Kick-off: wheeled humanoid robot with two arms

University labs and developers of service robots want a machine that works at benches and shelves built for people. We will build them one: an upper body with a camera head, two arms and hands, on a driven base. Plan for 60 a year.

What it has to do:
- Lift 3.5 kg with each arm at full reach, and 5 kg at most closer in. Reach from shoulder to tool flange: at least 700 mm.
- Pick up and set down from 500 to 1,500 mm above the floor, 250 mm ahead of the base.
- See a worktop from above, with cameras at least 1,450 mm up.
- Pass a door 800 mm wide and 2,000 mm high, so no more than 700 mm wide with the arms hanging. The base may be 800 mm long.
- Drive at 1 m/s on smooth, dry indoor floors.
- Run four hours on a charge. Customers stock 48 V chargers.
- Weigh no more than 160 kg, the limit of their lifting platforms.

Customers fit their own grippers, so each arm ends in an ISO 9409-1-31.5-4-M5 flange: four M5 threads on a 31.5 mm circle.

People work beside it. A stop must cut the drives and hold arms and load without help from software, and the robot mustn't fall over. No cable may hang outside where a shelf could catch it. A lab technician with hand tools must be able to open it while it stands on its own wheels.

Aim for a works cost of 60,000 euros, and no more than 60,000 euros of tooling for the whole robot.

We are a small machine-building firm with lathes and mills. We have no injection moulding, and no furnace for heat-treating castings, so that work goes out.

---

**Getting low without falling over**

The hardest task is the low shelf: an object 500 mm up and 250 mm ahead of the base. I settle the layout on that.

The base is 726 mm long over its contact edge, and its nose lies 338 mm ahead of my datum. The shoulders stand 1,390 mm high and 98 mm behind the datum. The object is then 98 + 338 + 250 = 686 mm ahead of them. From shoulder to palm an arm measures 785 + 106 = 891 mm, so the shoulders must come down to 500 + √(891² − 686²) = 1,069 mm. A telescopic column could do that with 320 mm of travel and one motor, but the arms would arrive fully stretched, where they are weakest and can't manoeuvre.

A folding leg costs three large drives and brings the shoulders forward as well as down. With two links of 350 mm, the ankle at 45, the knee at 95 and the hip at 95 degrees, the shoulders lie 1,111 mm high and 164 mm ahead of the datum. The object is 744 mm away, and 147 mm of reach is left. I take the leg, with a turning waist above it.

Two wheels that balance would make the shortest base, but a stop that cuts the drives would drop the robot. So it stands on two driven wheels in front and two sprung castors behind, 510 mm apart. The wheels sit right at the nose because braking and a load in front both tip it forward. At 12 N m a wheel the brakes give 24 / 0.1 = 240 N, which slows 144 kg at 1.7 m/s². I estimate that it tips at 2.3 to 2.7 m/s² with the rated load. Gearless hub motors turn at 860 degrees a second, which is 1.5 m/s on 200 mm tyres.

**What a level arm asks of its joints**

Held level, the load asks 3.5 × 9.81 × 0.892 = 30.6 N m of the shoulder. I estimate the arm's own weight at 50.5 N m, so the sum is 81. A size 20 gear is rated 52 N m, and the load alone would use 31 of that. Size 25 is rated 87. Its motor gives 1.05 × 160 × 0.7 = 118 N m and its brake holds 0.8 × 160 = 128.

The other axes:
- Elbow and arm twist need 18.3 + 16.2 = 34.5 N m of a rated 52.
- The three wrist axes need 3.5 × 9.81 × 0.184 = 6.3 N m, and about 1 for the hand, of a rated 10; with 5 kg they use all of it.
- The waist feels gravity only when the torso leans. One loaded arm held out sideways at 45 degrees gives about 63 N m of a rated 87. I estimate that the other one, loaded and reaching across as well, takes up the rest, so that pose has to be summed exactly.
- I estimate that the head asks at most 0.7 N m of a bus servo rated 0.8.
- The hands are bought, with six screw drives each and 15 N a finger.

The hip is harder. Leaning 45 degrees with both loaded arms level, it carries 2 × 81 N m from the shoulders, 38 kg × 9.81 × 0.255 m = 95 from the arms' weight, and about 25 from the torso: some 280 N m. The size 32 gear is rated 178 and bears 484 as a repeated peak; its motor holds 269. I estimate 400 N m for the knee's worst pose, with the same drive, and 460 for the ankle's, where size 40 is rated 382 with a peak of 800. Larger gears would make the leg wider and heavier, so the controller limits how long such poses last.

The hip's torque passes from the driven cheek to the waist plate through a 3 mm deep key. At the 484 N m peak its edges see about 150 MPa, against 276 for 6061-T6.

**One drive, built eighteen times**

Eighteen joints can't all be bought as finished modules within the works cost. I buy gears, frameless motors, brakes and bearings, and we turn the housing, shaft, front plate, disc and tube ourselves. All follow one build in six versions, so two sizes of brake, board and bearings and one routine serve them all.

Each drive is hollow, because no cable may hang outside. The arm's 4.5 mm bundle passes 10 mm bores and the leg's 6 mm trunk passes 18 mm bores. Each leg joint has its drive on one side and a hollow stub axle in a 60 × 78 × 10 bearing on the other. The torso's supply and Ethernet run through those stubs.

**Two wrist axes in one place**

A small drive is 70 mm across and 72 long, so two can't cross at one point. Set one below the other, they would lengthen the wrist and load every joint above. I put the swing drive 106 mm up the forearm and let it work the wrist through two cranks and two bronze rods. At 60 degrees of swing the crank's lever shrinks from 16.6 to 8.3 mm, and the drive's 36 N m peak puts 2.2 kN on each rod. That is 108 MPa across the eye, and about half the load at which the rod would buckle. The price is that the hand's pitch narrows as its bracket swings in between the cheeks.

**Skins and frames at sixty a year**

The robot has 30 different small covers, bands and holders. Even at 5,000 euros a mould they would take 150,000, against 60,000 for all tooling. So they are sintered from nylon powder. The four large skins, chest, back, base and tail, are vacuum-formed ABS with 2 degrees of draft.

The arm links are closed, curved shells with 4 mm walls. Milled from solid, one upper arm would start as a 9 kg block. I have them sand-cast in A356, which needs only patterns and core boxes, sent out for T6, and machined afterwards. The weakest place is the inside corner under the upper arm's prow. I estimate 109 MPa there at the shoulder's 150 N m peak, against a yield of 165, and it is to be tested. Fatigue isn't in that figure and has to be worked out too.

The leg's side members are 25 mm aluminium, pocketed down to an 8 mm floor. The floor plate is 6 mm steel and the deck 12 mm aluminium. The torso is two 5 mm plates with blocks between them. Dowels in the rear plate place everything, and the front plate is only screwed on.

**Stopping and running**

Two stop buttons, a key switch and the contact edge round the tail act on a two-channel safety relay. A second after it trips, either of two contactors alone cuts both the drives' 48 V and the supply that keeps the spring-applied brakes open.

Logic and hands take 144 W, the brakes 62, computers and sensors 90. Through the converters that is 296 / 0.92 = 322 W, and I allow 150 W on average for the motors. The 48 V, 50 Ah battery gives 2,400 × 0.9 / 472 W = 4.6 h.

**Putting it together**

Drives are run in on the bench. The chassis is built up on its floor plate and the deck follows with ankle and castors; from then on the robot stands on its own wheels. Thigh and hip are hung between the shin members, then come torso frame and head. Each arm hangs on a hub already fitted in the closed frame. With fairings and hatch off, the base shell lifts off over the wheels, and the back comes off with four screws. Two eyes on the shoulder blocks, behind the chest's skin, take a hoist.

**Check against the brief**

The safety-rated monitor asked for below is still missing from the model that follows, and holds up its release. So does the chargers' adapter lead, until the buyer has answered.

- Payload: 3.5 kg at full reach isn't shown yet. The sum takes 81 of 87 N m at the shoulder, but the arm's own weight in it is an estimate; it has to be worked out from the pieces, and the margin is to be tested. 5 kg there asks 94 N m, so it is allowed only closer in. Even then load and hand take all of the wrist's 10 N m, so the hand's share needs an exact sum. Hooked over four fingers, 3.5 kg asks 8.6 N of each, and 5 kg asks 5 × 9.81 / 4 = 12.3. Fingers of 10 N would fall 2.3 short, so I ask for 15; the grip is to be tested. The hand may weigh 540 g at most: a heavier one takes from the shoulder's margin, and with 5 kg it takes the wrist over its rating.
- Reach: met, 785 mm against 700.
- Shelf heights: met by geometry at both ends, with 744 of 891 mm at the lower and √(686² + 110²) = 695 at the upper. The low, loaded end is to be tested.
- Cameras: met, 1,627 mm in the normal stance, where 1,450 is asked.
- Door and base: met; 620 mm wide over the wrists (limit 700), 1,754 high with the leg straight (2,000), 726 long (800).
- Speed: met, 1.5 m/s for the 1 asked.
- Run time: 4.6 h by the sum, if the motors average 150 W; to be tested.
- Charger: 48 V, but met only in part. A stock charger needs a plug that fits our keyed socket and closes its pilot contact. Each robot comes with an adapter lead that does both; which plug its other end has to fit, and whether the chargers end at the battery's 54.6 V, are questions to the buyer.
- Mass: met; I estimate 130 kg, and a cautious count of the pieces gives 144, of 160 allowed.
- Flange: met, four M5 threads on a 31.5 mm circle.
- Inside cables: met; only at the wrist does a short piece of the hand's cable lie open, flush in a slot of the bracket.
- Stop: power and brakes need no software, and the shoulder's brake holds 128 N m against 81. Standing isn't met yet, and is still to be tested: leaning far with loaded, level arms it bears only 1.2 to 1.5 m/s², less than the brakes give, so it may only creep then. A safety-rated monitor of joint angles and wheel speed, separate from the controller, must drop both contactors without the relay's delay while the robot can still brake upright, and before the chest reaches the thigh. Its limits have to be worked out and tested, and it adds to the works cost.
- People beside it: what a moving arm does to them on contact isn't shown; the risk assessment has to set its force and speed.
- Opening with hand tools: met; hexagon socket screws hold shell, tail cover and back, which come off with the robot on its wheels. A battery change needs the tail cover off.
- Works cost and tooling: not costed, so neither limit of 60,000 euros is proven; both need a full costing before release. Our own drives, printed covers, formed skins and sand castings serve both.

Leg gears above their rating in deep poses stay open, as the brakes on the motor side don't relieve them. Their life, and how long the motors bear such poses, must be worked out before release; if either falls short, larger drives go in. Nor do I accept that so far only the controller forbids poses which tip the robot or press the chest on the thigh; the monitor has to do that.

design.py (build123d, millimetres) builds the pieces and their assembly, and ends with product, the parts list, where each made piece names the folder of its shop programs. Its other words: bodies: what moves as one, the first standing still; joins: how the copies of a body hold; joints: a tree, each at 0 in the pose drawn; loops: pins that close a linkage; couples: gears, screws, belts and cables; rolls: how it runs on the floor; cables: drawn only; order: each copy with the way it comes from, and how far; show: about six seconds of the product at work; along: threaded on before the wire is fixed; carries: the load of its use; yearly: how many are made in a year; spec: the ratings, loads, sizes and flows of such a product; drives: what moves each axis; tools: tool points with their payload; tolerances: datums, sizes and fits that matter, by piece. Part 1 of 6:

FILE: design.py
"""Wheeled humanoid: a two-wheeled base, a folding leg, a waist, two seven-axis arms with hands, and a camera head."""

import math
from bisect import bisect
from collections import defaultdict
from dataclasses import dataclass
from functools import cache
from itertools import accumulate

from build123d import *


# ================================================================ fasteners and fits
# Screws that join metal are set with medium thread locker; those of the covers have a nylon patch.
PITCH = {2: 0.4, 2.5: 0.45, 3: 0.5, 4: 0.7, 5: 0.8, 6: 1, 8: 1.25, 12: 1.75, 16: 1.5}
CLEAR = {2: 2.4, 2.5: 2.9, 3: 3.4, 4: 4.5, 5: 5.5, 6: 6.6, 8: 9, 12: 13.5}  # ISO 273, medium
HEAD = {2: 3.8, 2.5: 4.5, 3: 5.5, 4: 7, 5: 8.5, 6: 10, 8: 13}  # ISO 4762
KEY = {2: 1.5, 2.5: 2, 3: 2.5, 4: 3, 5: 4, 6: 5, 8: 6}
SINK = {2: 4.4, 2.5: 5.2, 3: 6.2, 4: 8, 5: 9.5, 6: 11, 8: 14.5}  # counterbores
LENGTHS = (4, 5, 6, 8, 10, 12, 14, 16, 18, 20, 22, 25, 30, 35, 40, 45, 50, 55, 60, 65, 70)
CSK_HEAD, CSK_KEY, CSK_SUNK = {3: 6.72, 4: 8.96, 8: 17.92}, {3: 2, 4: 2.5, 8: 5}, 0.2  # ISO 10642
DOWEL, SMALL_DOWEL, DOWEL_SUNK = (6, 20), (5, 12), 7  # ISO 2338 m6, in reamed holes; so much of a small one lies in the edge of a plate
DOWEL_PLACE = 0.02  # position of the holes for a pair of round dowels, which are reamed in one set-up or jig
DOWEL_SLIDE = 0.02  # the piece that is slid over them is reamed with a stock oversize reamer
TAPPER, TAPPER_PILOT = 2.9, 2.3  # thread-forming screw for plastics
EYE_THREAD, EYE_COLLAR, EYE_RING = (8, 13), (20, 6), (20, 36)  # eye bolt DIN 580 M8
PLAY = 0.04  # comes off a pilot or a bonded shaft
SEAT_FIT, LARGE_SEAT_FIT, JOURNAL_FIT = 0.012, 0.025, 0.01  # come off a bearing's seat (M7; N7 in the large drives), go on its journal (k5)
PRESS = 0.03  # comes off the bore of a hub that is pressed on
BREAK = 0.3  # broken edge
LEAD = 0.5  # lead-in chamfer
SKIN = 2.5  # wall of the printed covers and of the formed chest
SEAM = 0.4  # gap between two covers
BOSS = 9  # screw bosses of the covers


# ================================================================ joint drives
@dataclass(frozen=True)
class Core:
    """What all small or all large drives share."""
    name: str
    journal: float  # rotor shaft in its two bearings
    bearing: float
    bearing_wide: float
    seal: float
    seal_wide: float
    tube: float  # cable tube, at its turned ends
    tube_bore: float
    tube_bearing: float
    shaft_bore: float
    boss: float  # pilot of the next link
    plate: float  # thickness of the front plate
    brake: float
    brake_torque: float
    post_circle: float
    post: float
    board: float
    lead: float  # the motor's three phases and five Hall wires in their sleeve
    phase: float  # one phase's wire
    lead_angle: float
    pole: float  # width of a pole of the encoder rings
    socket: float  # from the axis to the mouth of a bus socket; those of a small board stand, those of a large one lie and look outward
    motor_socket: tuple  # its mouth
    hall_socket: tuple

    seat = property(lambda s: s.bearing - (LARGE_SEAT_FIT if s is LARGE else SEAT_FIT))
    hub = property(lambda s: max(s.journal, s.tube_bearing) + 3)
    lead_hole = property(lambda s: s.lead + 1.5)
    tracks = property(lambda s: [pairs * s.pole / math.pi for pairs in POLE_PAIRS])  # radii
    rings = property(lambda s: [round(2 * r + 2 * s.pole) for r in s.tracks])  # outer diameters


@dataclass(frozen=True)
class Motor:
    """A frameless torque motor."""
    d: float
    stack: float
    winding: float  # height of an end winding
    gap: float  # bore of the stator
    bore: float  # bore of the rotor
    rim: float
    torque: float
    grams: tuple  # stator, rotor


@dataclass(frozen=True)
class Drive:
    """A joint drive round a hat-type strain wave unit. Its output face lies on z = 0 and looks up."""
    size: int
    ratio: int
    d: float
    ring_circle: float
    out: float
    out_circle: float
    pilot: float
    bolt: int
    bolts: int  # in the ring
    out_bolts: int
    length: float
    ring: float  # width of the crossed roller bearing's outer ring
    flange: float
    rated: float  # the gear's, for its life at 2000 rpm without a pause
    peak: float  # the gear's, repeated, or the board's current limit if that is less. A deep squat lies between the two, and the controller limits how long it lasts
    grams: int
    motor: Motor
    core: Core
    hung: bool = False  # it hangs on the front of its ring, so the housing is tapped
    mark: str = ""  # tells two builds of one size apart
    free: tuple = ()  # holes of the output that take no screw: a dowel, a boss or the cable lies there

    name = property(lambda s: f"{s.size}{s.mark}")
    lip = property(lambda s: s.out + 6)
    barrel = property(lambda s: s.motor.d + (5 if s.core is SMALL else 6))
    boss = property(lambda s: s.core.boss)
    z_ring = property(lambda s: s.ring - s.length)
    z_face = property(lambda s: -s.length - s.core.plate)
    z_seat = property(lambda s: s.z_face - s.flange)
    z_front = property(lambda s: s.z_face - SPIGOT)
    z_stack = property(lambda s: s.z_front - WINDING_ROOM - s.motor.winding - s.motor.stack)
    z_floor = property(lambda s: s.z_stack - s.motor.winding - WINDING_ROOM)
    z_back = property(lambda s: s.z_floor - s.core.bearing_wide - 1)
    z_board = property(lambda s: s.z_back - BRAKE_FOOT - s.core.post)
    lead_r = property(lambda s: (s.motor.d - 2 * s.motor.rim + s.motor.gap + 2.6) / 4)  # the middle of the end winding, which the lead leaves
    z_cam = property(lambda s: -CAM_SUNK - round(0.42 * s.size))
    start = property(lambda s: 22.5 * (s.size == 14))  # angle of the first screw
    ring_holes = property(lambda s: circle_of(s.ring_circle, s.bolts, s.start))
    out_holes = property(lambda s: circle_of(s.out_circle, s.out_bolts, s.start))
    out_screws = property(lambda s: [at for k, at in enumerate(s.out_holes) if k not in s.free])


SMALL = Core("small", 17, 26, 5, 24, 3, 12, 10, 18, 14, 18, 3, 51, 0.8, 44, 15, 53, 4, 1.7, 335, 1.28, 21.5, (13, 17), (16, 0))  # bearings 6803 and 6701
LARGE = Core("large", 30, 42, 7, 38, 4, 20, 18, 27, 25, 30, 4, 86, 4.5, 76, 20, 88, 6, 2.7, 25, 1.5, 40, (17.5, 35), (33, -9))  # bearings 6806 and 6704
D14 = Drive(14, 100, 70, 64, 50, 44, 38, 3, 8, 8, 23.5, 16.5, 4, 10, 36, 410, Motor(50, 8, 4, 35, 26, 1.6, 0.25, (83, 33)), SMALL)
D20 = Drive(20, 120, 90, 84, 70, 62, 56, 3, 12, 16, 29, 20.5, 4, 52, 100, 810, Motor(70, 10, 5, 51, 40, 2, 0.75, (192, 72)), SMALL, free=(0, 8))
D25S = Drive(25, 160, 110, 102, 85, 77, 67, 4, 12, 16, 34, 22, 5, 87, 150, 1310, Motor(70, 14, 5, 51, 40, 2, 1.05, (245, 93)), SMALL, mark="S", free=(0, 4, 8, 12))  # shoulder
D25 = Drive(25, 100, 110, 102, 85, 77, 67, 4, 12, 16, 34, 22, 5, 87, 204, 1310, Motor(85, 13, 5.5, 63, 51, 2.2, 1.4, (332, 120)), LARGE)
D32 = Drive(32, 160, 142, 132, 110, 100, 90, 5, 12, 16, 42, 27, 12, 178, 484, 2940, Motor(100, 15, 6, 75, 62, 2.5, 2.4, (505, 177)), LARGE, True)
D40 = Drive(40, 160, 170, 158, 135, 122, 110, 6, 12, 16, 51, 32, 14, 382, 800, 5100, Motor(115, 25, 6.5, 87, 72, 2.8, 4.3, (919, 367)), LARGE, True)
DRIVES = (D14, D20, D25S, D25, D32, D40)
SPIGOT = 1.5  # pilots of the front plate
WINDING_ROOM = 1.5
SHIM, END_PLAY = 0.3, 0.05  # the shim is chosen at assembly to leave the rotor this play
FELT = 1.2  # squeezed by a sixth between the rotor shaft and the output disc
CAM_SUNK = 4  # wave generator below the output face
DISC, DISC_BOSS = 3, 4  # output disc and the pilot on it
FLAT = 0.6  # depth of the two driving flats at each end of the rotor shaft
BRAKE_FOOT = 2
BRAKE_DISC = 2
POSTS = 3
BRAKE_LEAD, BRAKE_LEAD_ANGLE, BRAKE_SOCKET = 2, 150, 4.2  # width of the brake's pair of leads; from the board's rim to their socket
TUBE_STEP, TUBE_BEARING = 1, 4  # the cable tube is so much thicker between its ends; width of its bearing
POLE_PAIRS = (32, 40)  # of the output's ring, which has a nonius track of 31 inside, and of the motor's
ENCODER_GAP, ENCODER_RING, RING_GAP = 1.4, 1.9, 0.6  # from the board to the rings; their thickness; between the two
HUB_WEB = 1  # between the tube's bearing and the end of the rotor shaft
BOARD = 1.6
BUS_IN, BUS_OUT = 90, 270  # the two sockets of a board
SIGNAL_SOCKET, SIGNAL_PEGS = (-11.9, 27), (1.7, 2.5, 3.7)  # beside each, on a large board; its two pegs: diameter, pitch, ahead of its middle
PLUGS = {"bus": 9, "motor": 16, "brake": 8, "Hall": 7}  # heights of the mated plugs on a board; a lead runs straight so far
FLAT_LEAD, LEAST_BEND = 1.2, 3  # thickness of the Hall latches' ribbon and of the brake's pair; a cable's least bend, in diameters
ARM_LOOP = ((5.5, 23.5), (5.5, 5.7), (0.6, -1.3), (0.6, -10))  # the bundle swings past the axis and back into the tube: how far past, how high over the board
FLAT_PLUG, TRUNK_LANE, TRUNK_LOOP = 3, 14, (62, 40)  # over a large board: the wires of a plug, and the trunk, which loops round to it
TRUNK, ARM_CABLE, HAND_CABLE = 6, 4.5, 3  # diameters of the cables

# ================================================================ base
WHEEL, TYRE, TRACK, WHEEL_Y = 200, 54, 534, -230  # the tyres reach to the nose, so that it doesn't tip when it brakes with a load
AXLE, AXLE_PITCH, AXLE_FLATS, AXLE_END, AXLE_COLLAR = 20, 1.5, 16, 192, 232  # the hub motor's threaded end
AXLE_NUT = (30, 10)  # ISO 4035 M20 x 1.5
TORQUE_ARM, TORQUE_ARM_LONG, TORQUE_ARM_ENDS = 6, 50, (20, 9)
CASTOR, CASTOR_WIDE, CASTOR_HIGH, CASTOR_TRAIL = 100, 54, 150, 30
CASTOR_X, CASTOR_Y = 192, 280  # at the rear
BASE_HALF, NOSE, TAIL = 280, -330, 370  # at the top
NOSE_R, TAIL_R, BASE_EDGE, BROW_R = 150, 80, 14, 40
SKIRT, BASE_TOP, BASE_WALL, BASE_DRAFT = 46, 278, 3, 2
SLOPE, SLOPE_FOOT = 30, 175  # the front slope, and its height at the nose
ARCH_R, ARCH_X, ARCH_FRONT, ARCH_LOW, ARCH_CORNER = 108, 237, -310, 173, 10
FENDER = [(165, 5), (203, 13), (214, 11), (222, 2)]  # height, and how far it stands off the shell
FENDER_WIDE = 15
FAIRING_RIM = 1.2  # its skin ends on a blunt rim
FAIRING = [(FAIRING_RIM, 150, 160, 268, 6, 2.6, 172), (2.5, 148, 160, 262, 6, 2.6, 172), (7, 128, 160, 231, 6, 2.4, 170), (19, 100, 160, 196, 6, 2.2, 168), (34, 72, 160, 181, 5, 2.2, 167), (42, 50, 161, 174, 3, 2.2, 167)]
FAIRING_SCREWS = [(214, -55), (214, 55)]
HATCH_WIDE, HATCH_FROM, HATCH_TO, HATCH_THICK = 248, 48, 196, 2  # along the slope
HATCH_SCREWS = [(-114, 60), (114, 60)]
HATCH_HOLE = (220, 70, 190)
DISH, DISH_FLARE, DISH_DEEP = (45, 36), (128, 52), 30  # half axes of the scoop round the lidar
LIDAR_Y, LIDAR_Z, LIDAR_TILT = -222, 231, 13
LIDAR, LIDAR_LOW, LIDAR_COLLAR, LIDAR_DOME, LIDAR_HOLES = 65, 38, 56, 46, (48, 36)
FLOOR_Z, FLOOR, FLOOR_HALF, FLOOR_FRONT, FLOOR_STEP, FLOOR_REAR = 46, 6, 236, -310, (190, 200), 310
FLOOR_TOP = FLOOR_Z + FLOOR
DECK, DECK_SUNK, DECK_FRONT, DECK_REAR = 12, 8.2, -138, 352
DECK_WINDOW, DECK_WINDOW_Y, DECK_SLOT, DRIVER_HOLE = (250, 110), 230, 36, 14
DECK_TOP = BASE_TOP - BASE_WALL
DECK_Z = DECK_TOP - DECK
POST, POST_THREAD, CASTOR_THREAD = 25, 20, 24
COLUMN, COLUMN_CIRCLE, COLUMN_PILOT = 50, 32, (12, 6)
POST_SPOTS = [(s * 178, y) for y in (5, 150) for s in (1, -1)]
SIDE_PLATE, SIDE_FRONT, SIDE_REAR, SIDE_NOSE, SIDE_TOP = 20, -40, 175, 70, 100  # it carries an axle, from which it is measured, and ties the floor to the deck
SIDE_WINDOW, SIDE_FEET, SIDE_HEADS = [(60, -14), (140, -14), (140, 125), (112, 125), (60, 78)], (-24, 30, 95, 160), (118, 140, 162)
BATTERY, BATTERY_Y = (200, 300, 150), 130  # it slides out to the rear
BATTERY_SOCKET, BATTERY_SOCKET_Z = (20, 92), 110  # on its rear face
STRAP, STRAP_WIDE, STRAP_FOOT, STRAP_PLAY = 2, 100, 24, 1
PAD, PAD_SQUEEZED, PAD_SIZE = 6, 4.2, (160, 80)  # foam under the strap
STOP, STOP_WIDE, STOP_HIGH = 4, 38, 30  # an angle at each end of the battery
TAIL_SEAM = -17  # the tail cover slides off to the rear, and the shell lifts off over the wheels
TOP_SCREWS = ((200, -35), (200, 335))  # one pair for each; the first lies under the fairings
SKIRT_SHEET, SKIRT_WIDE, SKIRT_FOOT, SKIRT_TOP, SKIRT_SCREW, SKIRT_Y = 4, 60, 204, 86, (18, 74), (TAIL_SEAM, 157)  # brackets behind the flanks
SONAR, SONAR_LONG, SONAR_Z, SONAR_Y, SONAR_X = 18, 34, 200, (60, 260), 140  # two in each flank and two in the tail
EDGE, EDGE_Z, EDGE_LEAD = (10, 18), 50, (30, 4.5)  # the contact edge round the tail cover; the place and the hole of its lead
NUT, NUT_BASE = 6, 15  # bonded nuts of the hatch
LIDAR_SHEET, LIDAR_FOOT = 3, 30
UNITS = {  # size and places on the floor plate
    "Wheel driver": ((130, 90, 32), (-120, -153)), "Converter 24 V": ((130, 75, 40), (-120, -65)), "Buffer battery": ((100, 50, 110), (-168, 52)), "Contactor": ((60, 50, 70), (78, -172), (163, -172)),
    "Safety relay": ((100, 45, 60), (120, -120)), "Converter 12 V": ((110, 65, 30), (120, -60)), "Brake chopper": ((100, 40, 25), (168, 48))}
EAR = 12  # screw ears of those units
POWER_BOARD, POWER_AT, POWER_HOLES, POWER_POST = (146, 80), (86, -245), (136, 70), 15
POWER_INLET, POWER_LOOP, POWER_ROW, XT60_PITCH = (-54, -22), (-30, -9), 26, 7.2  # its sockets: battery, contactors, branches
POWER_BRANCHES = {"Converter 12 V": (-57, 7.5, 4), "Converter 24 V": (-41, 15, 7), "Wheel driver": (-18, 20, 12), "Trunk": (3, 25, 18), "Arms": (24, 20, 16),
                  "Brake chopper": (45, 15, 0)}  # place, fuse, amperes
FUSE_AT, FUSE_ROW, FUSE_PITCH = (-86, -245), 25, 18  # the fuse board has the power board's size and holes
FUSE_SOCKETS = {name: ((k - 3) * FUSE_PITCH, side * FUSE_ROW) for side, row in ((-1, ("24 V", "Buffer", "Key", "Contactors", "Edge", "Lidar", "12 V")),
                                                                              (1, ("Relay", "Driver", "Leg", "Torso", "Stop", "Torso 12 V", "Sonars"))) for k, name in enumerate(row)}
PANEL_Y, STOP_X, MAIN_X, SOCKET_X, KEY_X = 328, -30, 90, 30, -90  # rear controls
STOP_HOLE, MAIN_HOLE, SOCKET_HOLE = 22.3, 22.3, 20.3
TRUNK_HOLE, TRUNK_X = 44, -58

# ================================================================ leg
ANKLE_Y, ANKLE_Z, SHIN, THIGH = 70, 384, 350, 350
ANKLE_POSE, KNEE_POSE, HIP_POSE, WAIST_POSE = 20, 45, 25, 3
LEG_SPAN, LEG_SPEED = ((0, 80), (0, 150), (0, 115), (-90, 90)), (30, 45, 45, 60)  # the controller keeps the weight over the wheels and the links apart
ANKLE_R, KNEE_R, THIGH_R, HIP_R = 84, 74, 76, 74
MEMBER, MEMBER_EDGE = 25, 2
SHIN_X, THIGH_X, HIP_X = 116, 86, 56  # inner faces
MEMBER_FLOOR, RIM, POCKET_R, INLAY_INSET, INLAY = 8, 8, 6.5, 5, 1.5
LUG_INSET, LUG = 11, 12  # the caps' screws
CENTRE_HOLE, STUB_CIRCLE, STUB_FLANGE, STUB_SHOULDER, STUB_BORE, STUB_SPIGOT = 34, 46, 16, 66, 28, 4
IDLER_BEARING, IDLER_LIP = (60, 78, 10), 3  # 6812; it floats in its seat, 1 short of the lip
IDLER_SEAT = IDLER_BEARING[1] + 0.015  # H7
TIE_AT, TIE, TIE_DEEP, TIE_END = 97.5, 13, 100, 64
TIE_SLOT, TIE_SLOTS, TIE_HOLES = (146, 14), 38, (-22, 0, 22)
WEB_AT, WEB, WEB_DEEP, WEB_WINDOW, WEB_HOLES = (105, 200), 12, 104, (120, 60), (-42, -18, 18, 42)
THIGH_POCKET, THIGH_WINDOW_AT, THIGH_WINDOW = 84, 238, (24, 50)
THIGH_SCREWS = [(60, 132), (60, 175)]
THIGH_FRONT_TOP, THIGH_REAR_TOP, THIGH_LIP = 232, 270, 14
THIGH_ARCH, THIGH_CORNER = 4, 14  # the front cover's upper edge
PEDESTAL_R, PEDESTAL_HALF, PEDESTAL_SCREW, PEDESTAL_SUNK = 89, 111, (101, -97), 3.5  # a screw in each lower corner
CHEEK, CHEEK_THIN, CHEEK_HALF, CHEEK_HOLES, CHEEK_DOWELS = 20, 10, 72, (-56, -20, 20, 56), (-38, 38)
HIP_CHEEK, HIP_CHEEK_HALF, HIP_HOLES, HIP_SCREW = 14, 42, (-33, -11, 11, 33), 22
WAIST_Z, WAIST_PLATE, WAIST_LEDGE, WAIST_LIP, WAIST_ROOM = 90, 16, 3, 5, 0.2  # the plate lies in a groove of each cheek, with room over it in the idler's
WAIST_FIT, WAIST_PLACE = 0.05, 0.02  # in the driven cheek it is the key that passes the hip's torque: its play, and the tolerance of each flank of plate and groove
HIP_COVER_R, HIP_COVER_HALF, HIP_NECK, HIP_NECK_TOP = 75, 83, (156, 146, 30), 96

# ================================================================ torso, from the hip axis; rows are (z, half width, front, rear, fullness of front, of rear, widest line)
SHOULDER_X, SHOULDER_Z, CHEST_X = 248, 360, 163
CHEST = [(97, 102, -66, 66, 4, 4, 0), (101, 117, -78, 78, 4.2, 4.2, 0), (113, 130, -86, 86, 4.5, 4.5, 0), (150, 148, -93, 92, 4.5, 4.5, 0), (220, 163, -99, 98, 4.5, 4.5, 0),
         (290, 170, -102, 101, 4.5, 4.5, 0), (370, 171, -104, 102, 4.5, 4.5, 0), (420, 168, -100, 97, 4.3, 4.3, 0), (447, 159, -89, 85, 4, 4, 0), (462, 143, -74, 71, 3.6, 3.6, 0),
         (469, 118, -63, 61, 3, 3, 0), (471, 80, -56, 55, 2.3, 2.3, 0), (476, 54, -47, 47, 2, 2, 0), (483, 42, -41, 41, 2, 2, 0), (490, 38, -38, 38, 2, 2, 0)]
BREAST, BREAST_HALF, BREAST_Z, BREAST_CORNER, BREAST_RAMP, BREAST_FADE = 16, 142, 300, 85, 42, (380, 462)  # the swell of the chest
CHEST_DRAFT, ANCHOR, ANCHOR_BAR = 2, 16, (8, 4)
SIDE_LINE = [(106, 116), (120, 130), (150, 143), (220, 156), (300, 161), (360, 161), (432, 159)]  # the blue side: height, and its distance from the middle
SIDE_R, SIDE_LOW = 71, 58
SIDE_SEAM = 0.8  # between its halves, which hang on different plates
COLLAR, COLLAR_OUT = 138, 176
SIDE_SCREWS, SIDE_EAR = [(117, SHOULDER_Z - 12), (117, SHOULDER_Z + 12)], 3.5
WINDOW, WINDOW_Z = (85, 18), 300
PANE, WINDOW_Y = 3, -103.5  # the depth cameras' flat windows, and the face of the chest's
VENT, VENTS = 4, [(long, low + 9 * k) for long, low, count in ((130, 337, 7), (80, 196, 5)) for k in range(count)]
FRAME_HALF, FRAME, FRAME_SIDE, FRAME_WAIST = 62, 5, 127, (285, 190)  # the front and the rear plate are narrow up to these heights
TORSO_FLOOR, TORSO_FLOOR_HALF, TORSO_FLOOR_HOLES = 14, 75, (30, 60)
FLOOR_DOWEL, BLOCK_DOWEL, NECK_DOWEL = 45, 22, 22
DOWEL_SLOT = (6, SMALL_DOWEL[0] + PLAY / 2)  # the second dowel of each pair lies in a slot that points at the first
BLOCK, BLOCK_HALF, BLOCK_HOLE, EYE_AT = 20, 57, 40, -35  # shoulder block, and its lifting eye
NECK_PLATE, NECK_PLATE_HALF, NECK_PLATE_HOLE, FRAME_TOP = 10, 50, 36, 425
CHEST_SCREWS = [(s * x, z) for x, z in ((48, 203), (62, 408)) for s in (1, -1)]
BACK_SCREWS = [(s * x, z) for x, z in ((55, 170), (92, 410)) for s in (1, -1)]
COMPUTER, COMPUTER_Z, CONTROLLER, CONTROLLER_Z, SWITCH, SWITCH_Z = (110, 110, 55), 272, (110, 64, 28), 250, (110, 55, 22), 355
CASE_INSET, PORTS, PORT_PITCH = 8, 6, 14
TORSO_BOARD, TORSO_BOARD_HOLES, TORSO_POST = (130, 74), (72, 62), 8  # on the front plate, back to back with the controller
TORSO_SOCKETS = {  # edge, place along it, and how far its two pegs stand apart
    "48 V": (1, -28.5, 0), "Left arm": (1, -13.5, 10), "Controller": (1, 0.5, 7.5), "Stop button": (1, 13, 7.5), "Switch": (1, 23, 2.5), "Servos": (1, 31.5, 5),
    "Right arm": (-1, -29, 10), "24 V": (-1, -13, 12.5), "Release button": (-1, 0.5, 5), "12 V": (-1, 13, 0), "Computer": (-1, 24, 2.5), "Hub": (-1, 31.5, 2.5)}
BACK_BUTTONS, BUTTON_Z = {"Stop button": (-84, 44), "Release button": (84, 32)}, 290  # place, and opening in the back
BUTTON_SHEET, BUTTON_WIDE, BUTTON_TOP, BUTTON_HIGH, BUTTON_FOOT = 3, 40, 48, 26, 17  # their brackets
FAN, FAN_THICK, FAN_HOLES, FAN_X, FAN_Z = 60, 15, 50, 33, 364
CAMERA, CAMERA_HOLES = (90, 25, 25), 45  # depth camera

# ================================================================ neck and head, from the pitch axis
NECK_Z, NECK_POSE = 525, 9
NECK_SPAN = ((-80, 80), (-30, 30))
SERVO, SERVO_NOSE, HORN, HORN_THICK, HORN_CIRCLE, SERVO_HOLES = (28.5, 46.5, 34), 11.25, 20.5, 2, 16, (22, 24)
NECK_SHEET, NECK_SHEET_WIDE, NECK_SCREWS, NECK_SEAT = 4, 30, (-27.5, -12), 26.8
NECK_FOOT, NECK_R, NECK_BOTTOM = 75, 31, -33.5
YOKE_X, YOKE, YOKE_WIDE, YOKE_TOP, YOKE_HOLES = 32.5, 3, 24, 42, 36
HEAD_ROWS = [(4, 48, -58, 54, 3, 3, 0), (8, 72, -74, 68, 3.5, 3.2, 0), (17, 88, -85, 78, 4, 3.5, 0), (36, 95, -91, 83, 4.4, 3.6, 0), (72, 97, -93, 85, 4.5, 3.6, 0),
             (104, 95, -90, 83, 4.4, 3.6, 0), (122, 89, -82, 76, 4, 3.4, 0), (132, 76, -68, 63, 3.6, 3.2, 0), (137, 56, -48, 44, 3, 2.8, 0)]
HEAD_SPLIT, THROAT = 40, (75, 126)
VISOR, VISOR_Z, LENS, LENS_X = (148, 52), 72, 22, 46
TEMPLE_SEAM = 0.6  # from the visor to each ear
BROW, BROW_Z, BROW_FRONT, BROW_REAR, BROW_WINDOW = (104, 34), 128, -90, 60, (84, 20)
EAR_X, EAR_Z = 97, 80
CHIN, CHIN_Z, MOUTH, MOUTH_Z = (74, 56), (10, 31), (14, 2), 22
SILL_Y, SILL_SLOPE = -78.5, 45  # the chin plate's lower seam runs across the sloping jaw
CARRIER, CARRIER_Y, CARRIER_HALF, CARRIER_REAR = 4, -58, 79, 48
FACE_SCREWS = [(s * 71, z) for z in (52, 102) for s in (1, -1)]
STEREO, NAPE_SCREW, VOICE_Y = (120, 30, 22), (30, 51), 22
USB_HUB, USB_HUB_AT, USB_HUB_HOLES = (22, 44, 12), (24, -32), 24

# ================================================================ arm, down from the shoulder
UPPER_RING, ELBOW, LOWER_RING, SWING_DRIVE, WRIST, FLANGE = 207, 360, 540, 601, 707, 785
RING, RING_THICK, RING_GRIP, JOINT_GAP = 9, 1.5, 0.3, 0.5
HUB, HUB_SEAT, HUB_LAP, HUB_SCREWS = 12, 7, 5, 12  # a twist hub, the seat of its screws, the link's wall round it, the fewest radial screws
HUB_FLANGE, HUB_FLANGE_WIDE = 7, 13  # the link's flange that it stops on, and that takes its two dowels
PROW_SCREW = 74  # a button head under the elbow
ARM_POSE = {"left": (28, -1, 0, 3, -5, 6, 0), "right": (34.5, -3, 0, 1, -4, -3, 0)}
ARM_AXES = ("shoulder pitch", "shoulder roll", "arm twist", "elbow", "forearm twist", "wrist swing", "wrist pitch")
ARM_SPAN = ((-170, 170), (-15, 150), (-170, 170), (0, 130), (-170, 170), (-60, 60), (-50, 75))  # the controller narrows the wrist's pitch as the bracket swings in between the cheeks
ARM_SPEED = (120, 120, 180, 180, 180, 180, 180)
SADDLE, SADDLE_SLANT = (23, 46), 0.1  # between these depths from the seam an elbow's prow flattens
PROW_BLEND = (4, 22)  # radius under the upper arm's prow: in the middle, where the shoulder link's head passes, and at the relief's far ends
CAST_WALL, STOCK, CAST_DRAFT, CAST_BOSS, CAST_WEB, SPOT_FACE = 4, 1.5, 2, 13, 7, 1
GEAR_ROOM, GEAR_GAP = 0.6, 1  # on the diameter round a gear's ring: in a bore of its own link, and where two links share it


@dataclass(frozen=True)
class Cap:
    d: float
    high: float
    circle: float = 0  # of its three screws
    screw: float = 2.5
    rim: float = 0  # by which its seat is larger


@dataclass(frozen=True)
class Link:
    """A cast link. Its joint turns about y at the origin, and its tube runs up z."""
    rows: tuple
    drive: Drive  # of the joint at the origin
    output: float  # y of that drive's output face
    seam: float  # y of the face toward the neighbour
    seam_d: float
    cap: Cap
    cap_y: float
    prow: tuple  # where the neighbour's half of the tube begins, and how it slants
    twist: Drive  # of the joint at the end of the tube
    fork: bool = False  # it hangs on the output and carries the twist drive
    blend: tuple = ()  # of the inside corner under the prow

    end = property(lambda s: s.rows[-1][0])
    tube = property(lambda s: 2 * s.rows[-1][1])
    side = property(lambda s: math.copysign(1, s.cap_y - s.seam))
    seat = property(lambda s: s.output - s.drive.z_seat)
    twist_seat = property(lambda s: s.end + JOINT_GAP + s.twist.z_seat)
    hub = property(lambda s: s.tube - 2 * HUB_LAP)
    hub_screw = property(lambda s: s.twist.bolt)
    hub_screws = property(lambda s: max(HUB_SCREWS, s.twist.out_bolts))  # the radial screws pass between those of the output
    recess = property(lambda s: s.drive.d + (GEAR_GAP if s.prow else GEAR_ROOM))
    twist_recess = property(lambda s: max(s.tube - 2 * CAST_WALL - 4, s.twist.d + GEAR_ROOM))
    pad = property(lambda s: s.cap.d + s.cap.rim)


SHOULDER_CAP, ELBOW_CAP, BARREL_CAP, BRACKET_CAP = Cap(103, 15, 95, rim=4), Cap(94, 15, 85), Cap(80, 13, 71), Cap(68, 9, 59)  # the first two are as high as the bend of the arm's bundle needs
ANKLE_CAP, KNEE_CAP = Cap(2 * ANKLE_R - 4, 17, 2 * (ANKLE_R - LUG_INSET), 3), Cap(2 * KNEE_R - 4, 17, 2 * (KNEE_R - LUG_INSET), 3)
HUB_CAP, EAR_CAP = Cap(140, 8, 124, 3), Cap(70, 12)
CAP_FOOT = 3  # under the heads of a cap's screws
SHOULDER_LINK = Link(((0, 60, -50, 71, 4, 4, -4), (30, 57, -51, 69, 3, 3.4, -2), (55, 53, -51, 59, 2, 2.3, 0), (72, 51, -51, 51, 2, 2, 0), (SHOULDER_X - CHEST_X, 51, -51, 51, 2, 2, 0)),
                     D25S, -38, -20, 116, SHOULDER_CAP, 67, (63, 0.15), D25S)
UPPER_ARM = Link(((0, 59, -61, 20, 5, 2.5, -26), (25, 58, -60, 34, 4.5, 2.3, -22), (52, 54, -56, 45, 3.2, 2, -13), (85, 52, -50, 50, 2.2, 2, -3), (130, 49, -48, 48, 2, 2, 0), (170, 48, -48, 48, 2, 2, 0),
                  (UPPER_RING - RING / 2 - JOINT_GAP, 48, -48, 48, 2, 2, 0)), D25S, -38, -21, 116, SHOULDER_CAP, -57, (62, 0.12), D20, True, PROW_BLEND)
ELBOW_LINK = Link(((0, 50, -44, 62, 2.5, 5, 8), (35, 49, -45, 59, 2.3, 3.8, 6), (70, 48, -47, 51, 2, 2.4, 2), (110, 48, -48, 48, 2, 2, 0), (ELBOW - UPPER_RING + RING / 2, 48, -48, 48, 2, 2, 0)),
                  D20, -36, 0, 96, ELBOW_CAP, 59, (65, 0.84), D20)
FOREARM = Link(((0, 50, -60, 30, 5, 2.5, -10), (25, 49, -58, 36, 4, 2.3, -8), (50, 47, -52, 42, 2.8, 2, -4), (72, 44, -44, 44, 2, 2, 0), (120, 44, -44, 44, 2, 2, 0),
                (LOWER_RING - ELBOW - RING / 2 - JOINT_GAP, 44, -44, 44, 2, 2, 0)), D20, -36, -1, 96, ELBOW_CAP, -56, (65, 0.84), D14, True)
WRIST_LINK = Link(((0, 39, -45, 45, 5, 5, 0), (25, 41, -45, 45, 3.6, 3.6, 0), (50, 44, -44, 44, 2.3, 2.3, 0), (SWING_DRIVE - LOWER_RING + RING / 2, 44, -44, 44, 2, 2, 0)),
                  D14, -48, -40.7, 76, Cap(76, 0, D14.ring_circle, 3), 41, None, D14)
ROD_LONG = WRIST - SWING_DRIVE
WRIST_CHEEK, WRIST_CHEEK_Y, WRIST_CHEEK_R, WRIST_CHEEK_EDGE = 8, 41, (33, 42), 4
WRIST_DOWEL, WRIST_DOWEL_SUNK, WRIST_DOWEL_AT = (3, 10), 6, (38.5, 40)  # two line up each cheek: radius, and angle from the tube
WRIST_COVER, WRIST_COVER_R, WRIST_COVER_WALL = 14, (26, 35), 1.5  # to hide the screws of the drive
WRIST_COVER_SCREWS = [(27.5, ROD_LONG - 21), (-27.5, ROD_LONG - 21), (0, ROD_LONG + 31)]
WRIST_BEARING = (25, 37, 7)  # 6805
WRIST_SEAT = WRIST_BEARING[1] + 0.01  # H7: the bearing slides in on its trunnion
CRANK_PIN, CRANK_FACE = 8, 56  # two pins face each other: one rod pulls while the other pushes
CRANK = (WRIST_BEARING[0] + CRANK_PIN) / 2 + 0.1  # their holes just clear the trunnion's journal
ROD, ROD_EYE, ROD_SHANK, ROD_BORE = 4, 14, 9, 9
PIN_SHANK, PIN_JOURNAL, PIN_SUNK = CRANK_PIN + PRESS, ROD_BORE - PLAY, 6.4  # pressed in up to its shoulder
TRUNNION_HEAD, TRUNNION_BORE, TRUNNION_CIRCLE, TRUNNION_SEAT = 46, 9, 18, 37
TRUNNION_MOUTH, TRUNNION_PAST = 1, 2.5  # chamfer of the bore, and how far the bundle swings past its axis to clear it
TRUNNION_DOWEL = (4, 16)  # two of them turn the barrel; their holes are reamed through both pieces, which stay a set
BARREL_FROM, BARREL_TO, BARREL_OUTPUT, BARREL_SLOT = -45, 39, 41, (7, 20)
BRACKET = ((0, 35, -56, -30, 4, 2.5, -44), (25, 34, -56, -24, 3.6, 2.4, -41), (48, 31, -55, 0, 3.2, 2.2, -30), (61, 28, -52, 21, 3, 2, -18), (70, 26, -46, 25, 2.6, 2, -9), (FLANGE - WRIST, 25, -30, 25, 2, 2, -1))
BRACKET_FACE, BRACKET_FOOT, BRACKET_BLEND = 53, 68, 28
BRACKET_PASSAGE, PASSAGE = ((-53, 20), (-41, 41)), 6.5
PASSAGE_SPOT, PASSAGE_SUNK = 8, 8  # the spot face on which its drill starts
CABLE_GROOVE, CABLE_GROOVE_WIDE, CABLE_GROOVE_AT = 63, 4, (-7.5, 40.5)  # a round-bottomed slot in the foot; the hand's cable is set in it with silicone, clear of the wrist cover
TOOL_CIRCLE, TOOL_PILOT, TOOL_PILOT_DEEP, TOOL_RIM, TOOL_STEP, TOOL_PIN, TOOL_PIN_SUNK = 31.5, 20, 4.5, 40, 3, (5, 10), 6  # ISO 9409-1-31.5-4-M5
TOOL_BORE = 10  # for the hand's cable
ADAPTER, ADAPTER_LONG, ADAPTER_BORE, ADAPTER_SEAT, CUFF_SCREW = 44, 12, 14, 6.8, 9  # it is screwed on that flange, and the hand's cuff on it

# ================================================================ hand, down from its flange
PALM = [(-96, 40, -11, 13, 4, 3, 0), (-83, 41, -15, 19, 4, 2.8, 0), (-60, 41, -18, 23, 3.6, 2.6, 0), (-35, 36, -21, 25, 3, 2.4, 0), (-20, 27, -22, 24, 2.3, 2.2, 0), (-12, 23, -22, 23, 2, 2, 0)]
CUFF, CUFF_LONG, HAND_TURN = 50, 14, -12
PALM_SLOT, PALM_SLOT_AT = (16, 3.5), (15.5, -24, -72)  # the lamp in the back of the hand; the first number of a place is its floor
PALM_SCREWS = [(x, s * y, z) for x, y, z in ((21.5, 14, -40), (13, 28, -86)) for s in (1, -1)]
PHALANX_SCREWS = (-15, -27)
KNUCKLES, KNUCKLE_Z = (-30, -10, 10, 30), -106
FINGER, FINGER_WIDE, PHALANX, FINGERTIP, NAIL = 19, 18, 42, 53, 24
FINGER_LINK = ((-3.8, 3.2), (3.8, 3.2))  # pins of the coupling link, from the knuckle and from the middle joint
THUMB_AT, THUMB_BASE, THUMB_POSE = (-16, -22, -32), 36, 27
FINGERS, FINGER_POSE = ("index", "middle finger", "ring finger", "little finger"), (8, 10, 12, 14)
FINGER_SPAN, THUMB_SPAN, THUMB_SWING = (0, 85), (0, 90), 0


# ================================================================ features
def rod(d, z0, z1, mode=Mode.ADD):
    with Locations((0, 0, (z0 + z1) / 2)):
        Cylinder(d / 2, abs(z1 - z0), mode=mode)


def hole(d, z0, z1):
    rod(d, z0, z1, Mode.SUBTRACT)


def slab(x0, x1, y0, y1, z0, z1, mode=Mode.ADD):
    with Locations(((x0 + x1) / 2, (y0 + y1) / 2, (z0 + z1) / 2)):
        Box(abs(x1 - x0), abs(y1 - y0), abs(z1 - z0), mode=mode)


def tapped(m, z0, z1):
    """A blind thread from z0 to z1, drilled three pitches deeper."""
    hole(m, z0, z1)
    hole(m - PITCH[m], z1, z1 + math.copysign(3 * PITCH[m], z1 - z0))


def reamed(d, z0, z1):
    """A blind hole for a dowel, drilled a little deeper, with the drill's point."""
    way, drill = math.copysign(1, z1 - z0), round(d - 0.1, 1)
    turned([(0, z0), (d, z0), (d, z1), (drill, z1), (drill, z1 + way), (0, z1 + way * (1 + 0.3 * drill))], Mode.SUBTRACT)


def countersunk(m, deep):
    """For a head whose face lies on z = 0."""
    turned([(0, 0.5), (CSK_HEAD[m] + 1, 0.5), (CLEAR[m], (CLEAR[m] - CSK_HEAD[m]) / 2), (CLEAR[m], -deep), (0, -deep)], Mode.SUBTRACT)


def counterbored(m, z0, seat, z1):
    hole(SINK[m], z0, seat)
    hole(CLEAR[m], seat, z1)


def broken(profile):
    """The corners (radius, z) of a profile of (diameter, z); a third number chamfers that corner."""
    corners, out = [Vector(p[0] / 2, p[1]) for p in profile], []
    for k, (p, here) in enumerate(zip(profile, corners)):
        beside = (corners[k - 1], corners[(k + 1) % len(corners)])
        out += [here + (other - here).normalized() * p[2] for other in beside] if len(p) > 2 else [here]
    return [(v.X, v.Y) for v in out]


def half_section(profile):
    return Face(Wire.make_polygon([(r, 0, z) for r, z in broken(profile)]))


def turned(profile, mode=Mode.ADD):
    add(Solid.revolve(half_section(profile), 360, Axis.Z), mode=mode)


def circle_of(d, count, start=0):
    return [Rot(0, 0, start + k * 360 / count) * Pos(d / 2, 0, 0) for k in range(count)]


def stock_length(least):
    return next(length for length in LENGTHS if length >= least - 0.01)


def facing(at, way, across=None):
    """A place whose z points along way."""
    return Plane(at, across or ((0, 1, 0) if way[0] else (1, 0, 0)), way).location

X, Y, Z, LEFT, FRONT, DOWN = (1, 0, 0), (0, 1, 0), (0, 0, 1), (-1, 0, 0), (0, -1, 0), (0, 0, -1)
FLIP, TURNED = Rot(180, 0, 0), Rot(0, 180, 0)


def outline(*circles):
    """A face round two circles (y, radius) that lie on the y axis."""
    (y0, r0), (y1, r1) = circles
    s = (r0 - r1) / (y1 - y0)
    c = math.sqrt(1 - s * s)
    with BuildSketch() as face:
        with BuildLine():
            low = ThreePointArc((-r0 * c, y0 + r0 * s), (0, y0 - r0), (r0 * c, y0 + r0 * s))
            high = ThreePointArc((r1 * c, y1 + r1 * s), (0, y1 + r1), (-r1 * c, y1 + r1 * s))
            Line(low @ 1, high @ 0)
            Line(high @ 1, low @ 0)
        make_face()
    return face.sketch


def prism(face, z0, z1, mode=Mode.ADD, on=Plane.XY):
    add([Solid.extrude(on.offset(z0) * f, on.z_dir * (z1 - z0)) for f in face.faces()], mode=mode)


def slot(long, wide, x=0, y=0):
    with BuildSketch() as face:
        with Locations((x, y)):
            SlotOverall(long, wide)
    return face.sketch


def rounded(long, wide, r, x=0, y=0):
    with BuildSketch() as face:
        with Locations((x, y)):
            RectangleRounded(long, wide, r)
    return face.sketch


def led_in(d, z0, z1):
    """A seat or pilot bore with a lead-in at z0."""
    inward = math.copysign(LEAD, z1 - z0)
    turned([(0, z0), (d + 2 * LEAD, z0), (d, z0 + inward), (d, z1), (0, z1)], Mode.SUBTRACT)


def roof(at, draft, far=200):
    """What lies over a ridge along y that falls away to both sides."""
    fall = far * math.tan(math.radians(draft))
    return at * Solid.extrude(Face(Wire.make_polygon([(x, -far, z) for x, z in ((-far, -fall), (0, 0), (far, -fall), (far, 60), (-far, 60))])), (0, 2 * far, 0))


def bent(path, thick, wide):
    """A strip along x, bent along a path of (y, z) through the middle of the sheet; the inside radius is its thickness."""
    with BuildPart() as strip:
        with BuildSketch(Plane.YZ):
            with BuildLine() as middle:
                FilletPolyline(*path, radius=1.5 * thick)
            trace(middle.wire(), line_width=thick)
        extrude(amount=wide / 2, both=True)
    return strip.part


ACROSS = Plane((0, 0, 0), (1, 0, 0), (0, -1, 0))  # seen from the front: its z is -y
ALONG_Y = Rot(-90, 0, 0)  # turns z onto y, and y onto -z


# ================================================================ sculpted bodies
def quarter(z, half, reach, mid, n, count):
    """A quarter of a section, from its widest line to its middle. n: 2 an ellipse, 6 nearly square."""
    turns = [k * math.pi / 400 for k in range(201)]
    fine = [Vector(half * max(math.cos(t), 0) ** (2 / n) * (k < 200), mid + (reach - mid) * math.sin(t) ** (2 / n), z) for k, t in enumerate(turns)]
    run = [0, *accumulate((b - a).length for a, b in zip(fine, fine[1:]))]
    spots = [(bisect(run, s := run[-1] * k / count) - 1, s) for k in range(1, count)]
    points = [fine[0], *(fine[i] + (fine[i + 1] - fine[i]) * ((s - run[i]) / (run[i + 1] - run[i])) for i, s in spots), fine[-1]]
    ways = [Vector(0, math.copysign(run[-1] / count, reach - mid), 0), Vector(-run[-1] / count, 0, 0)]
    return points, ways


def section(z, half, front, rear, n_front, n_rear, mid, warp=None):
    """warp(point) moves each of its points."""
    edges, count = [], 14 if warp else 7
    for side, reach, n, back in ((1, rear, n_rear, False), (-1, rear, n_rear, True), (-1, front, n_front, False), (1, front, n_front, True)):
        points, ways = ([Vector(side * v.X, v.Y, v.Z) for v in vectors] for vectors in quarter(z, half, reach, mid, n, count))
        if warp:
            points, ways[0] = [warp(p) for p in points], (warp(points[0] + ways[0] / 100) - warp(points[0])) * 100
        edges.append(Edge.make_spline(points[::-1] if back else points, [-w for w in ways[::-1]] if back else ways, parameters=list(range(count + 1)), scale=False))
    return edges


def even(rows, step=14):
    """Rows at even steps, on curves that pass through the given ones and never overshoot them."""
    steps = [math.hypot(b[0] - a[0], max(abs(v - u) for u, v in zip(a[1:4], b[1:4]))) for a, b in zip(rows, rows[1:])]
    rates = [[(v - u) / h for u, v in zip(a, b)] for a, b, h in zip(rows, rows[1:], steps)]
    slopes = [rates[0], *([2 * p * q / (p + q) if p * q > 0 else 0 for p, q in zip(a, b)] for a, b in zip(rates, rates[1:])), rates[-1]]
    out, count = [], max(round(sum(steps) / step), 20)
    for i in range(count):
        s, k = i * sum(steps) / (count - 1), 0
        while k < len(steps) - 1 and s > steps[k]:
            s, k = s - steps[k], k + 1
        t, h = s / steps[k], steps[k]
        out.append([(1 + 2 * t) * (1 - t) ** 2 * a + t * (1 - t) ** 2 * h * p + t * t * (3 - 2 * t) * b + t * t * (t - 1) * h * q for a, b, p, q in zip(rows[k], rows[k + 1], slopes[k], slopes[k + 1])])
    return out


def inside(rows, wall):
    """The rows of the room that a wall leaves."""
    out = []
    for k, row in enumerate(rows):
        a, b = rows[max(k - 1, 0)], rows[min(k + 1, len(rows) - 1)]
        grows = [way * (b[i] - a[i]) / (b[0] - a[0]) for i, way in ((1, 1), (2, -1), (3, 1))]
        rise = wall * sum(g / math.hypot(1, g) for g in grows) / 3
        out.append([row[0] + rise, *(row[i] + way * (g * rise - wall * math.hypot(1, g)) for (i, way), g in zip(((1, 1), (2, -1), (3, 1)), grows)), *row[4:]])
    return out


def body(rows, warp=None):
    return Solid.make_loft([Wire(section(*row, warp)) for row in rows])


def knuckled(rows):
    """A body whose first section, turned about y, closes it with a barrel."""
    first = section(*rows[0])
    axis = Edge.make_line(first[0] @ 1, first[3] @ 0)
    return body(rows).fuse(Solid.revolve(Face(Wire([first[3], first[0], axis])), 180, Axis.Y))


# ================================================================ standard parts
def make_cap_screw(m, length):
    with BuildPart() as screw:
        turned([(0, -length), (m, -length, 0.12 * m), (m, 0), (HEAD[m], 0), (HEAD[m], m, 0.1 * m), (0, m)])
        with BuildSketch(Plane.XY.offset(m)):
            RegularPolygon(KEY[m] / 2, 6, major_radius=False)
        extrude(amount=-0.55 * m, mode=Mode.SUBTRACT)
    return screw.part


def make_button_screw(length):  # ISO 7380 M3
    with BuildPart() as screw:
        with BuildSketch(Plane.XZ):
            with BuildLine():
                crown = RadiusArc((2.85, 0.25), (1.25, 1.65), -3.2)
                Polyline(crown @ 1, (0, 1.65), (0, -length), (1.15, -length), (1.5, 0.35 - length), (1.5, 0), (2.85, 0), crown @ 0)
            make_face()
        revolve(axis=Axis.Z)
        with BuildSketch(Plane.XY.offset(1.65)):
            RegularPolygon(1, 6, major_radius=False)
        extrude(amount=-1.1, mode=Mode.SUBTRACT)
    return screw.part


def make_countersunk_screw(m, length):
    with BuildPart() as screw:
        turned([(0, -length), (m, -length, 0.1 * m), (m, (m - CSK_HEAD[m]) / 2), (CSK_HEAD[m], 0), (0, 0)])
        with BuildSketch():
            RegularPolygon(CSK_KEY[m] / 2, 6, major_radius=False)
        extrude(amount=-0.43 * m, mode=Mode.SUBTRACT)
    return screw.part


def make_dowel(d, length):
    with BuildPart() as dowel:
        turned([(0, 0), (d, 0, 0.1 * d), (d, length, 0.1 * d), (0, length)])
    return dowel.part


def make_tapping_screw(length):
    with BuildPart() as screw:
        turned([(0, -length), (0.6, -length), (TAPPER, 2.3 - length), (TAPPER, 0), (5.5, 0), (5.5, 2.4, 1), (0, 2.4)])
        slab(-1.4, 1.4, -0.35, 0.35, 1.2, 3, Mode.SUBTRACT)
        slab(-0.35, 0.35, -1.4, 1.4, 1.2, 3, Mode.SUBTRACT)
    return screw.part


def make_standoff(length, stud=6):
    with BuildPart() as post:
        with BuildSketch():
            RegularPolygon(5.5 / 2, 6, major_radius=False, rotation=30)
        extrude(amount=length)
        rod(3, -stud, 0)
        hole(3, length - stud - 1, length)
    return post.part


def make_axle_nut():
    flats, high = AXLE_NUT
    with BuildPart() as nut:
        with BuildSketch():
            RegularPolygon(flats / 2, 6, major_radius=False)
        extrude(amount=high)
        turned([(AXLE, 0), (flats, 0), (flats + 6, 2.4), (flats + 6, high - 2.4), (flats, high), (AXLE, high)], Mode.INTERSECT)
    return nut.part


def make_eye_bolt():
    (m, length), (collar, high), (bore, ring) = EYE_THREAD, EYE_COLLAR, EYE_RING
    with BuildPart() as bolt:
        turned([(0, -length), (m, -length, 0.75), (m, 0), (collar, 0), (collar, 0.45 * high), (0.55 * m, high), (0, high)])
        with Locations(Pos(0, 0, ring / 2) * ALONG_Y):
            Torus((ring + bore) / 4, (ring - bore) / 4)
    return bolt.part


def make_inner_ring(bore, outside, wide, floats=False):
    """Where a bearing floats, its row of balls is drawn, as a ridge that runs in the outer ring's groove."""
    land, balls = (bore + share * (outside - bore) for share in (0.32, 0.64))
    ridge = [(land, 0.3 * wide), (balls, 0.3 * wide), (balls, 0.7 * wide), (land, 0.7 * wide)] * floats
    with BuildPart() as ring:
        turned([(bore, 0, BREAK), (land, 0), *ridge, (land, wide), (bore, wide, BREAK)])
    return ring.part


def make_outer_ring(bore, outside, wide, floats=False):
    land, race, low, high = bore + 0.38 * (outside - bore), bore + 0.7 * (outside - bore), 0.3 * wide - PLAY, 0.7 * wide + PLAY
    groove = [(land, high), (race, high), (race, low), (land, low)] * floats
    with BuildPart() as ring:
        turned([(land, 0), (outside, 0, BREAK), (outside, wide, BREAK), (land, wide), *groove])
    return ring.part


# ================================================================ joint drives
def make_gear_ring(d):
    """Outer ring of the crossed roller bearing, with the hat-shaped flexspline."""
    teeth, back = d.size * 2.54, -d.length
    with BuildPart() as ring:
        turned([(d.out, back, BREAK), (d.d, back), (d.d, d.z_ring), (d.lip - PLAY, d.z_ring), (d.lip - PLAY, d.z_ring + SPIGOT), (d.out + 0.6, d.z_ring + SPIGOT), (d.out + 0.6, back + 2.5),
                (teeth, back + 2.5), (teeth, -CAM_SUNK), (teeth - 1, -CAM_SUNK), (teeth - 1, back + 2), (d.out, back + 2)])
        with Locations(*d.ring_holes):
            hole(CLEAR[d.bolt], back, d.z_ring)
    return ring.part


def make_gear_output(d):
    """Circular spline on the inner ring of the crossed roller bearing."""
    teeth = d.size * 2.54
    with BuildPart() as output:
        turned([(d.pilot, 3 - d.length), (d.out, 3 - d.length), (d.out, 0), (d.pilot, 0), (d.pilot, -DISC), (teeth + 0.4, -DISC), (teeth + 0.4, d.z_cam), (d.pilot, d.z_cam)])
        with Locations(*d.out_holes):
            hole(d.bolt, -3 * d.bolt, 0)
    return output.part


def driving_bore(core):
    with BuildSketch() as bore:
        Circle(core.journal / 2 + 0.01)
        Rectangle(core.journal - 2 * FLAT + 0.06, core.journal + 1, mode=Mode.INTERSECT)
    return bore.sketch


def make_wave_generator(d):
    with BuildPart() as cam:
        rod(d.size * 2.54 - 1.4, d.z_cam, -CAM_SUNK)
        extrude(driving_bore(d.core), amount=-d.length, mode=Mode.SUBTRACT)
    return cam.part


def output_disc_profile(d):
    bore = d.core.tube + JOURNAL_FIT - PRESS
    return [(bore, -DISC, 0.3), (d.pilot - PLAY, -DISC, LEAD), (d.pilot - PLAY, -0.2), (d.boss - PLAY, -0.2), (d.boss - PLAY, DISC_BOSS, LEAD), (bore, DISC_BOSS, 0.3)]


def make_output_disc(d):
    """Shuts the grease in, carries the cable tube and centres the next link, which keeps it in its seat."""
    with BuildPart() as disc:
        turned(output_disc_profile(d))
    return disc.part


def tube_end(d):
    return d.z_board - BOARD - 0.4


def cable_tube_profile(d):
    c, journal = d.core, d.z_board + ENCODER_GAP + ENCODER_RING
    bonded, end, middle, shoulder = c.tube - PLAY, c.tube + JOURNAL_FIT, c.tube + TUBE_STEP, journal + TUBE_BEARING
    return [(c.tube_bore, tube_end(d)), (bonded, tube_end(d), 0.3), (bonded, journal), (end, journal + BREAK), (end, shoulder), (middle, shoulder), (middle, -DISC), (end, -DISC), (end, DISC_BOSS, 0.3),
            (c.tube_bore, DISC_BOSS)]


def make_cable_tube(d):
    """Pressed into the output disc up to one shoulder; its bearing is pressed against the other."""
    with BuildPart() as tube:
        turned(cable_tube_profile(d))
    return tube.part


def front_plate_profile(d):
    c, bearing_top = d.core, d.z_front + d.core.bearing_wide + SHIM
    top, neck = bearing_top + c.seal_wide + 1, c.bearing + 6
    return [(c.seat, d.z_front, 0.3), (d.motor.d - PLAY, d.z_front, LEAD), (d.motor.d - PLAY, d.z_face), (d.d, d.z_face, 0.3), (d.d, -d.length, 0.3), (d.out - PLAY, -d.length),
            (d.out - PLAY, SPIGOT - d.length, LEAD), (neck, SPIGOT - d.length), (neck, top, LEAD), (c.seal, top, LEAD), (c.seal, bearing_top), (c.seat, bearing_top)]


def make_front_plate(d):
    with BuildPart() as plate:
        turned(front_plate_profile(d))
        with Locations(*d.ring_holes):
            hole(CLEAR[d.bolt], d.z_face, -d.length)
    return plate.part


def housing_profile(d):
    c, m, shoulder = d.core, d.motor, d.z_floor - d.core.bearing_wide
    return [(c.seal, d.z_back), (d.barrel - PLAY, d.z_back, 1), (d.barrel - PLAY, d.z_seat), (d.d, d.z_seat, 0.3), (d.d, d.z_face, 0.3), (m.d, d.z_face, LEAD), (m.d, d.z_stack),
            (m.d - m.rim, d.z_stack), (m.d - m.rim, d.z_floor), (c.seat, d.z_floor, 0.3), (c.seat, shoulder), (c.seal, shoulder)]


def lead_place(d):
    return Rot(0, 0, d.core.lead_angle) * Pos(d.lead_r, 0, 0)


def lead_notches(core):
    """Where the leads of motor and brake pass the board's rim: angle, radius of the middle, width."""
    return [(angle, core.board / 2 - d / 2 - 0.2, d + 0.4) for angle, d in ((core.lead_angle, core.lead), (BRAKE_LEAD_ANGLE, BRAKE_LEAD))]


def make_housing(d):
    with BuildPart() as housing:
        turned(housing_profile(d))
        with Locations(*d.ring_holes):
            hole(d.bolt if d.hung else CLEAR[d.bolt], d.z_seat, d.z_face)
        with Locations(*circle_of(d.core.post_circle, POSTS)):
            hole(3, d.z_back, d.z_floor)
        with Locations(lead_place(d)):
            hole(d.core.lead_hole, d.z_back, d.z_floor)
    return housing.part


def make_stator(d):
    m = d.motor
    outer, inner, top = m.d - 2 * m.rim, m.gap + 2.6, m.stack + m.winding
    with BuildPart() as stator:
        turned([(m.gap, 0), (inner, 0), (inner, -m.winding, 1), (outer, -m.winding, 1), (outer, 0), (m.d - PLAY, 0, BREAK), (m.d - PLAY, m.stack), (outer, m.stack), (outer, top, 1), (inner, top, 1), (inner, m.stack), (m.gap, m.stack)])
    return stator.part


def make_rotor(d):
    m = d.motor
    with BuildPart() as rotor:
        turned([(m.bore, -2, BREAK), (m.gap - 1.2, -2), (m.gap - 1.2, m.stack + 2), (m.bore, m.stack + 2, BREAK)])
    return rotor.part


def shaft_end(d):
    return d.z_board + ENCODER_GAP + ENCODER_RING + TUBE_BEARING + BREAK + HUB_WEB


def rotor_shaft_profile(d):
    c, m = d.core, d.motor
    bore, collar, low, high = c.shaft_bore, c.journal + 2.5, d.z_stack - 2, d.z_stack + m.stack + 2
    return [(bore, shaft_end(d)), (c.journal, shaft_end(d), 0.3), (c.journal, d.z_floor), (collar, d.z_floor), (collar, low), (m.bore - PLAY, low, LEAD), (m.bore - PLAY, high), (m.bore + 2, high),
            (m.bore + 2, high + 1.5), (collar, high + 1.5), (collar, d.z_front - END_PLAY), (c.journal, d.z_front - END_PLAY), (c.journal, -CAM_SUNK, 0.3), (bore, -CAM_SUNK)]


def shaft_flats(d):
    """From where to where the flats run: under the wave generator and under the brake disc."""
    return (d.z_cam, -CAM_SUNK), (shaft_end(d), d.z_back - BRAKE_FOOT)


def make_rotor_shaft(d):
    c = d.core
    with BuildPart() as shaft:
        turned(rotor_shaft_profile(d))
        for z0, z1 in shaft_flats(d):
            for side in (1, -1):
                slab(side * (c.journal / 2 - FLAT), side * c.journal, -c.journal, c.journal, z0, z1, Mode.SUBTRACT)
        if c is LARGE and d.hung:  # lightening holes
            with Locations(*circle_of((d.motor.bore + c.journal + 2.5) / 2, 8)):
                hole(9, d.z_floor, d.z_front)
    return shaft.part


def make_shaft_seal(core):
    with BuildPart() as seal:
        turned([(core.journal, 0), (core.seal, 0), (core.seal, core.seal_wide), (core.seal - 2, core.seal_wide), (core.seal - 2, 1), (core.journal + 2, 1), (core.journal + 2, core.seal_wide - 0.5), (core.journal, core.seal_wide - 0.5)])
    return seal.part


def make_bearing_shim(core):
    with BuildPart() as shim:
        rod(core.bearing - 0.2, 0, SHIM)
        hole(core.bearing - 4, 0, SHIM)
    return shim.part


def make_felt_ring(core):
    """Keeps the gear's grease out of the rotor shaft's bore, and so off the brake."""
    with BuildPart() as ring:
        rod(core.journal - 1, -FELT, 0)
        hole(core.tube + TUBE_STEP + 0.2, -FELT, 0)
    return ring.part


def make_lead_bush(core):
    bore, seat = core.lead + 0.1, core.lead_hole + 0.2
    with BuildPart() as bush:
        turned([(bore, -1), (core.lead_hole + 1.5, -1), (core.lead_hole + 1.5, 0), (seat, 0), (seat, 6, BREAK), (bore, 6)])
    return bush.part


def make_brake(core):
    """Coil body and pressure plates; its foot lies on z = 0 and it hangs down."""
    low, room = 4 - core.post, core.post_circle - 8
    with BuildPart() as brake:
        rod(core.brake, low, 0)
        hole(core.hub + 2, low, 0)
        hole(room, -BRAKE_FOOT - BRAKE_DISC - 0.4, -BRAKE_FOOT)
        with Locations(*circle_of(core.post_circle, POSTS)):
            hole(CLEAR[3], low, 0)
            slab(-3.4, 8, -4.5, 4.5, low, -BRAKE_FOOT, Mode.SUBTRACT)
        with Locations(lead_place(next(d for d in DRIVES if d.core is core))):  # way of the motor's lead, and room for its bush
            for half, deep in ((core.lead_hole / 2, low), (core.lead_hole / 2 + 1, -1.2)):
                slab(-half, 15, -half, half, deep, 0, Mode.SUBTRACT)
    return brake.part


def make_brake_disc(core):
    """Its hub reaches up to the rear bearing's inner ring."""
    with BuildPart() as disc:
        rod(core.post_circle - 9, -BRAKE_FOOT - BRAKE_DISC - 0.2, -BRAKE_FOOT - 0.2)
        rod(core.journal + 2.5, -BRAKE_FOOT - 0.2, 1)
        extrude(driving_bore(core), amount=-core.post, mode=Mode.SUBTRACT)
        hole(core.journal + 2 * PLAY, -BRAKE_FOOT - 0.1, 1)
    return disc.part
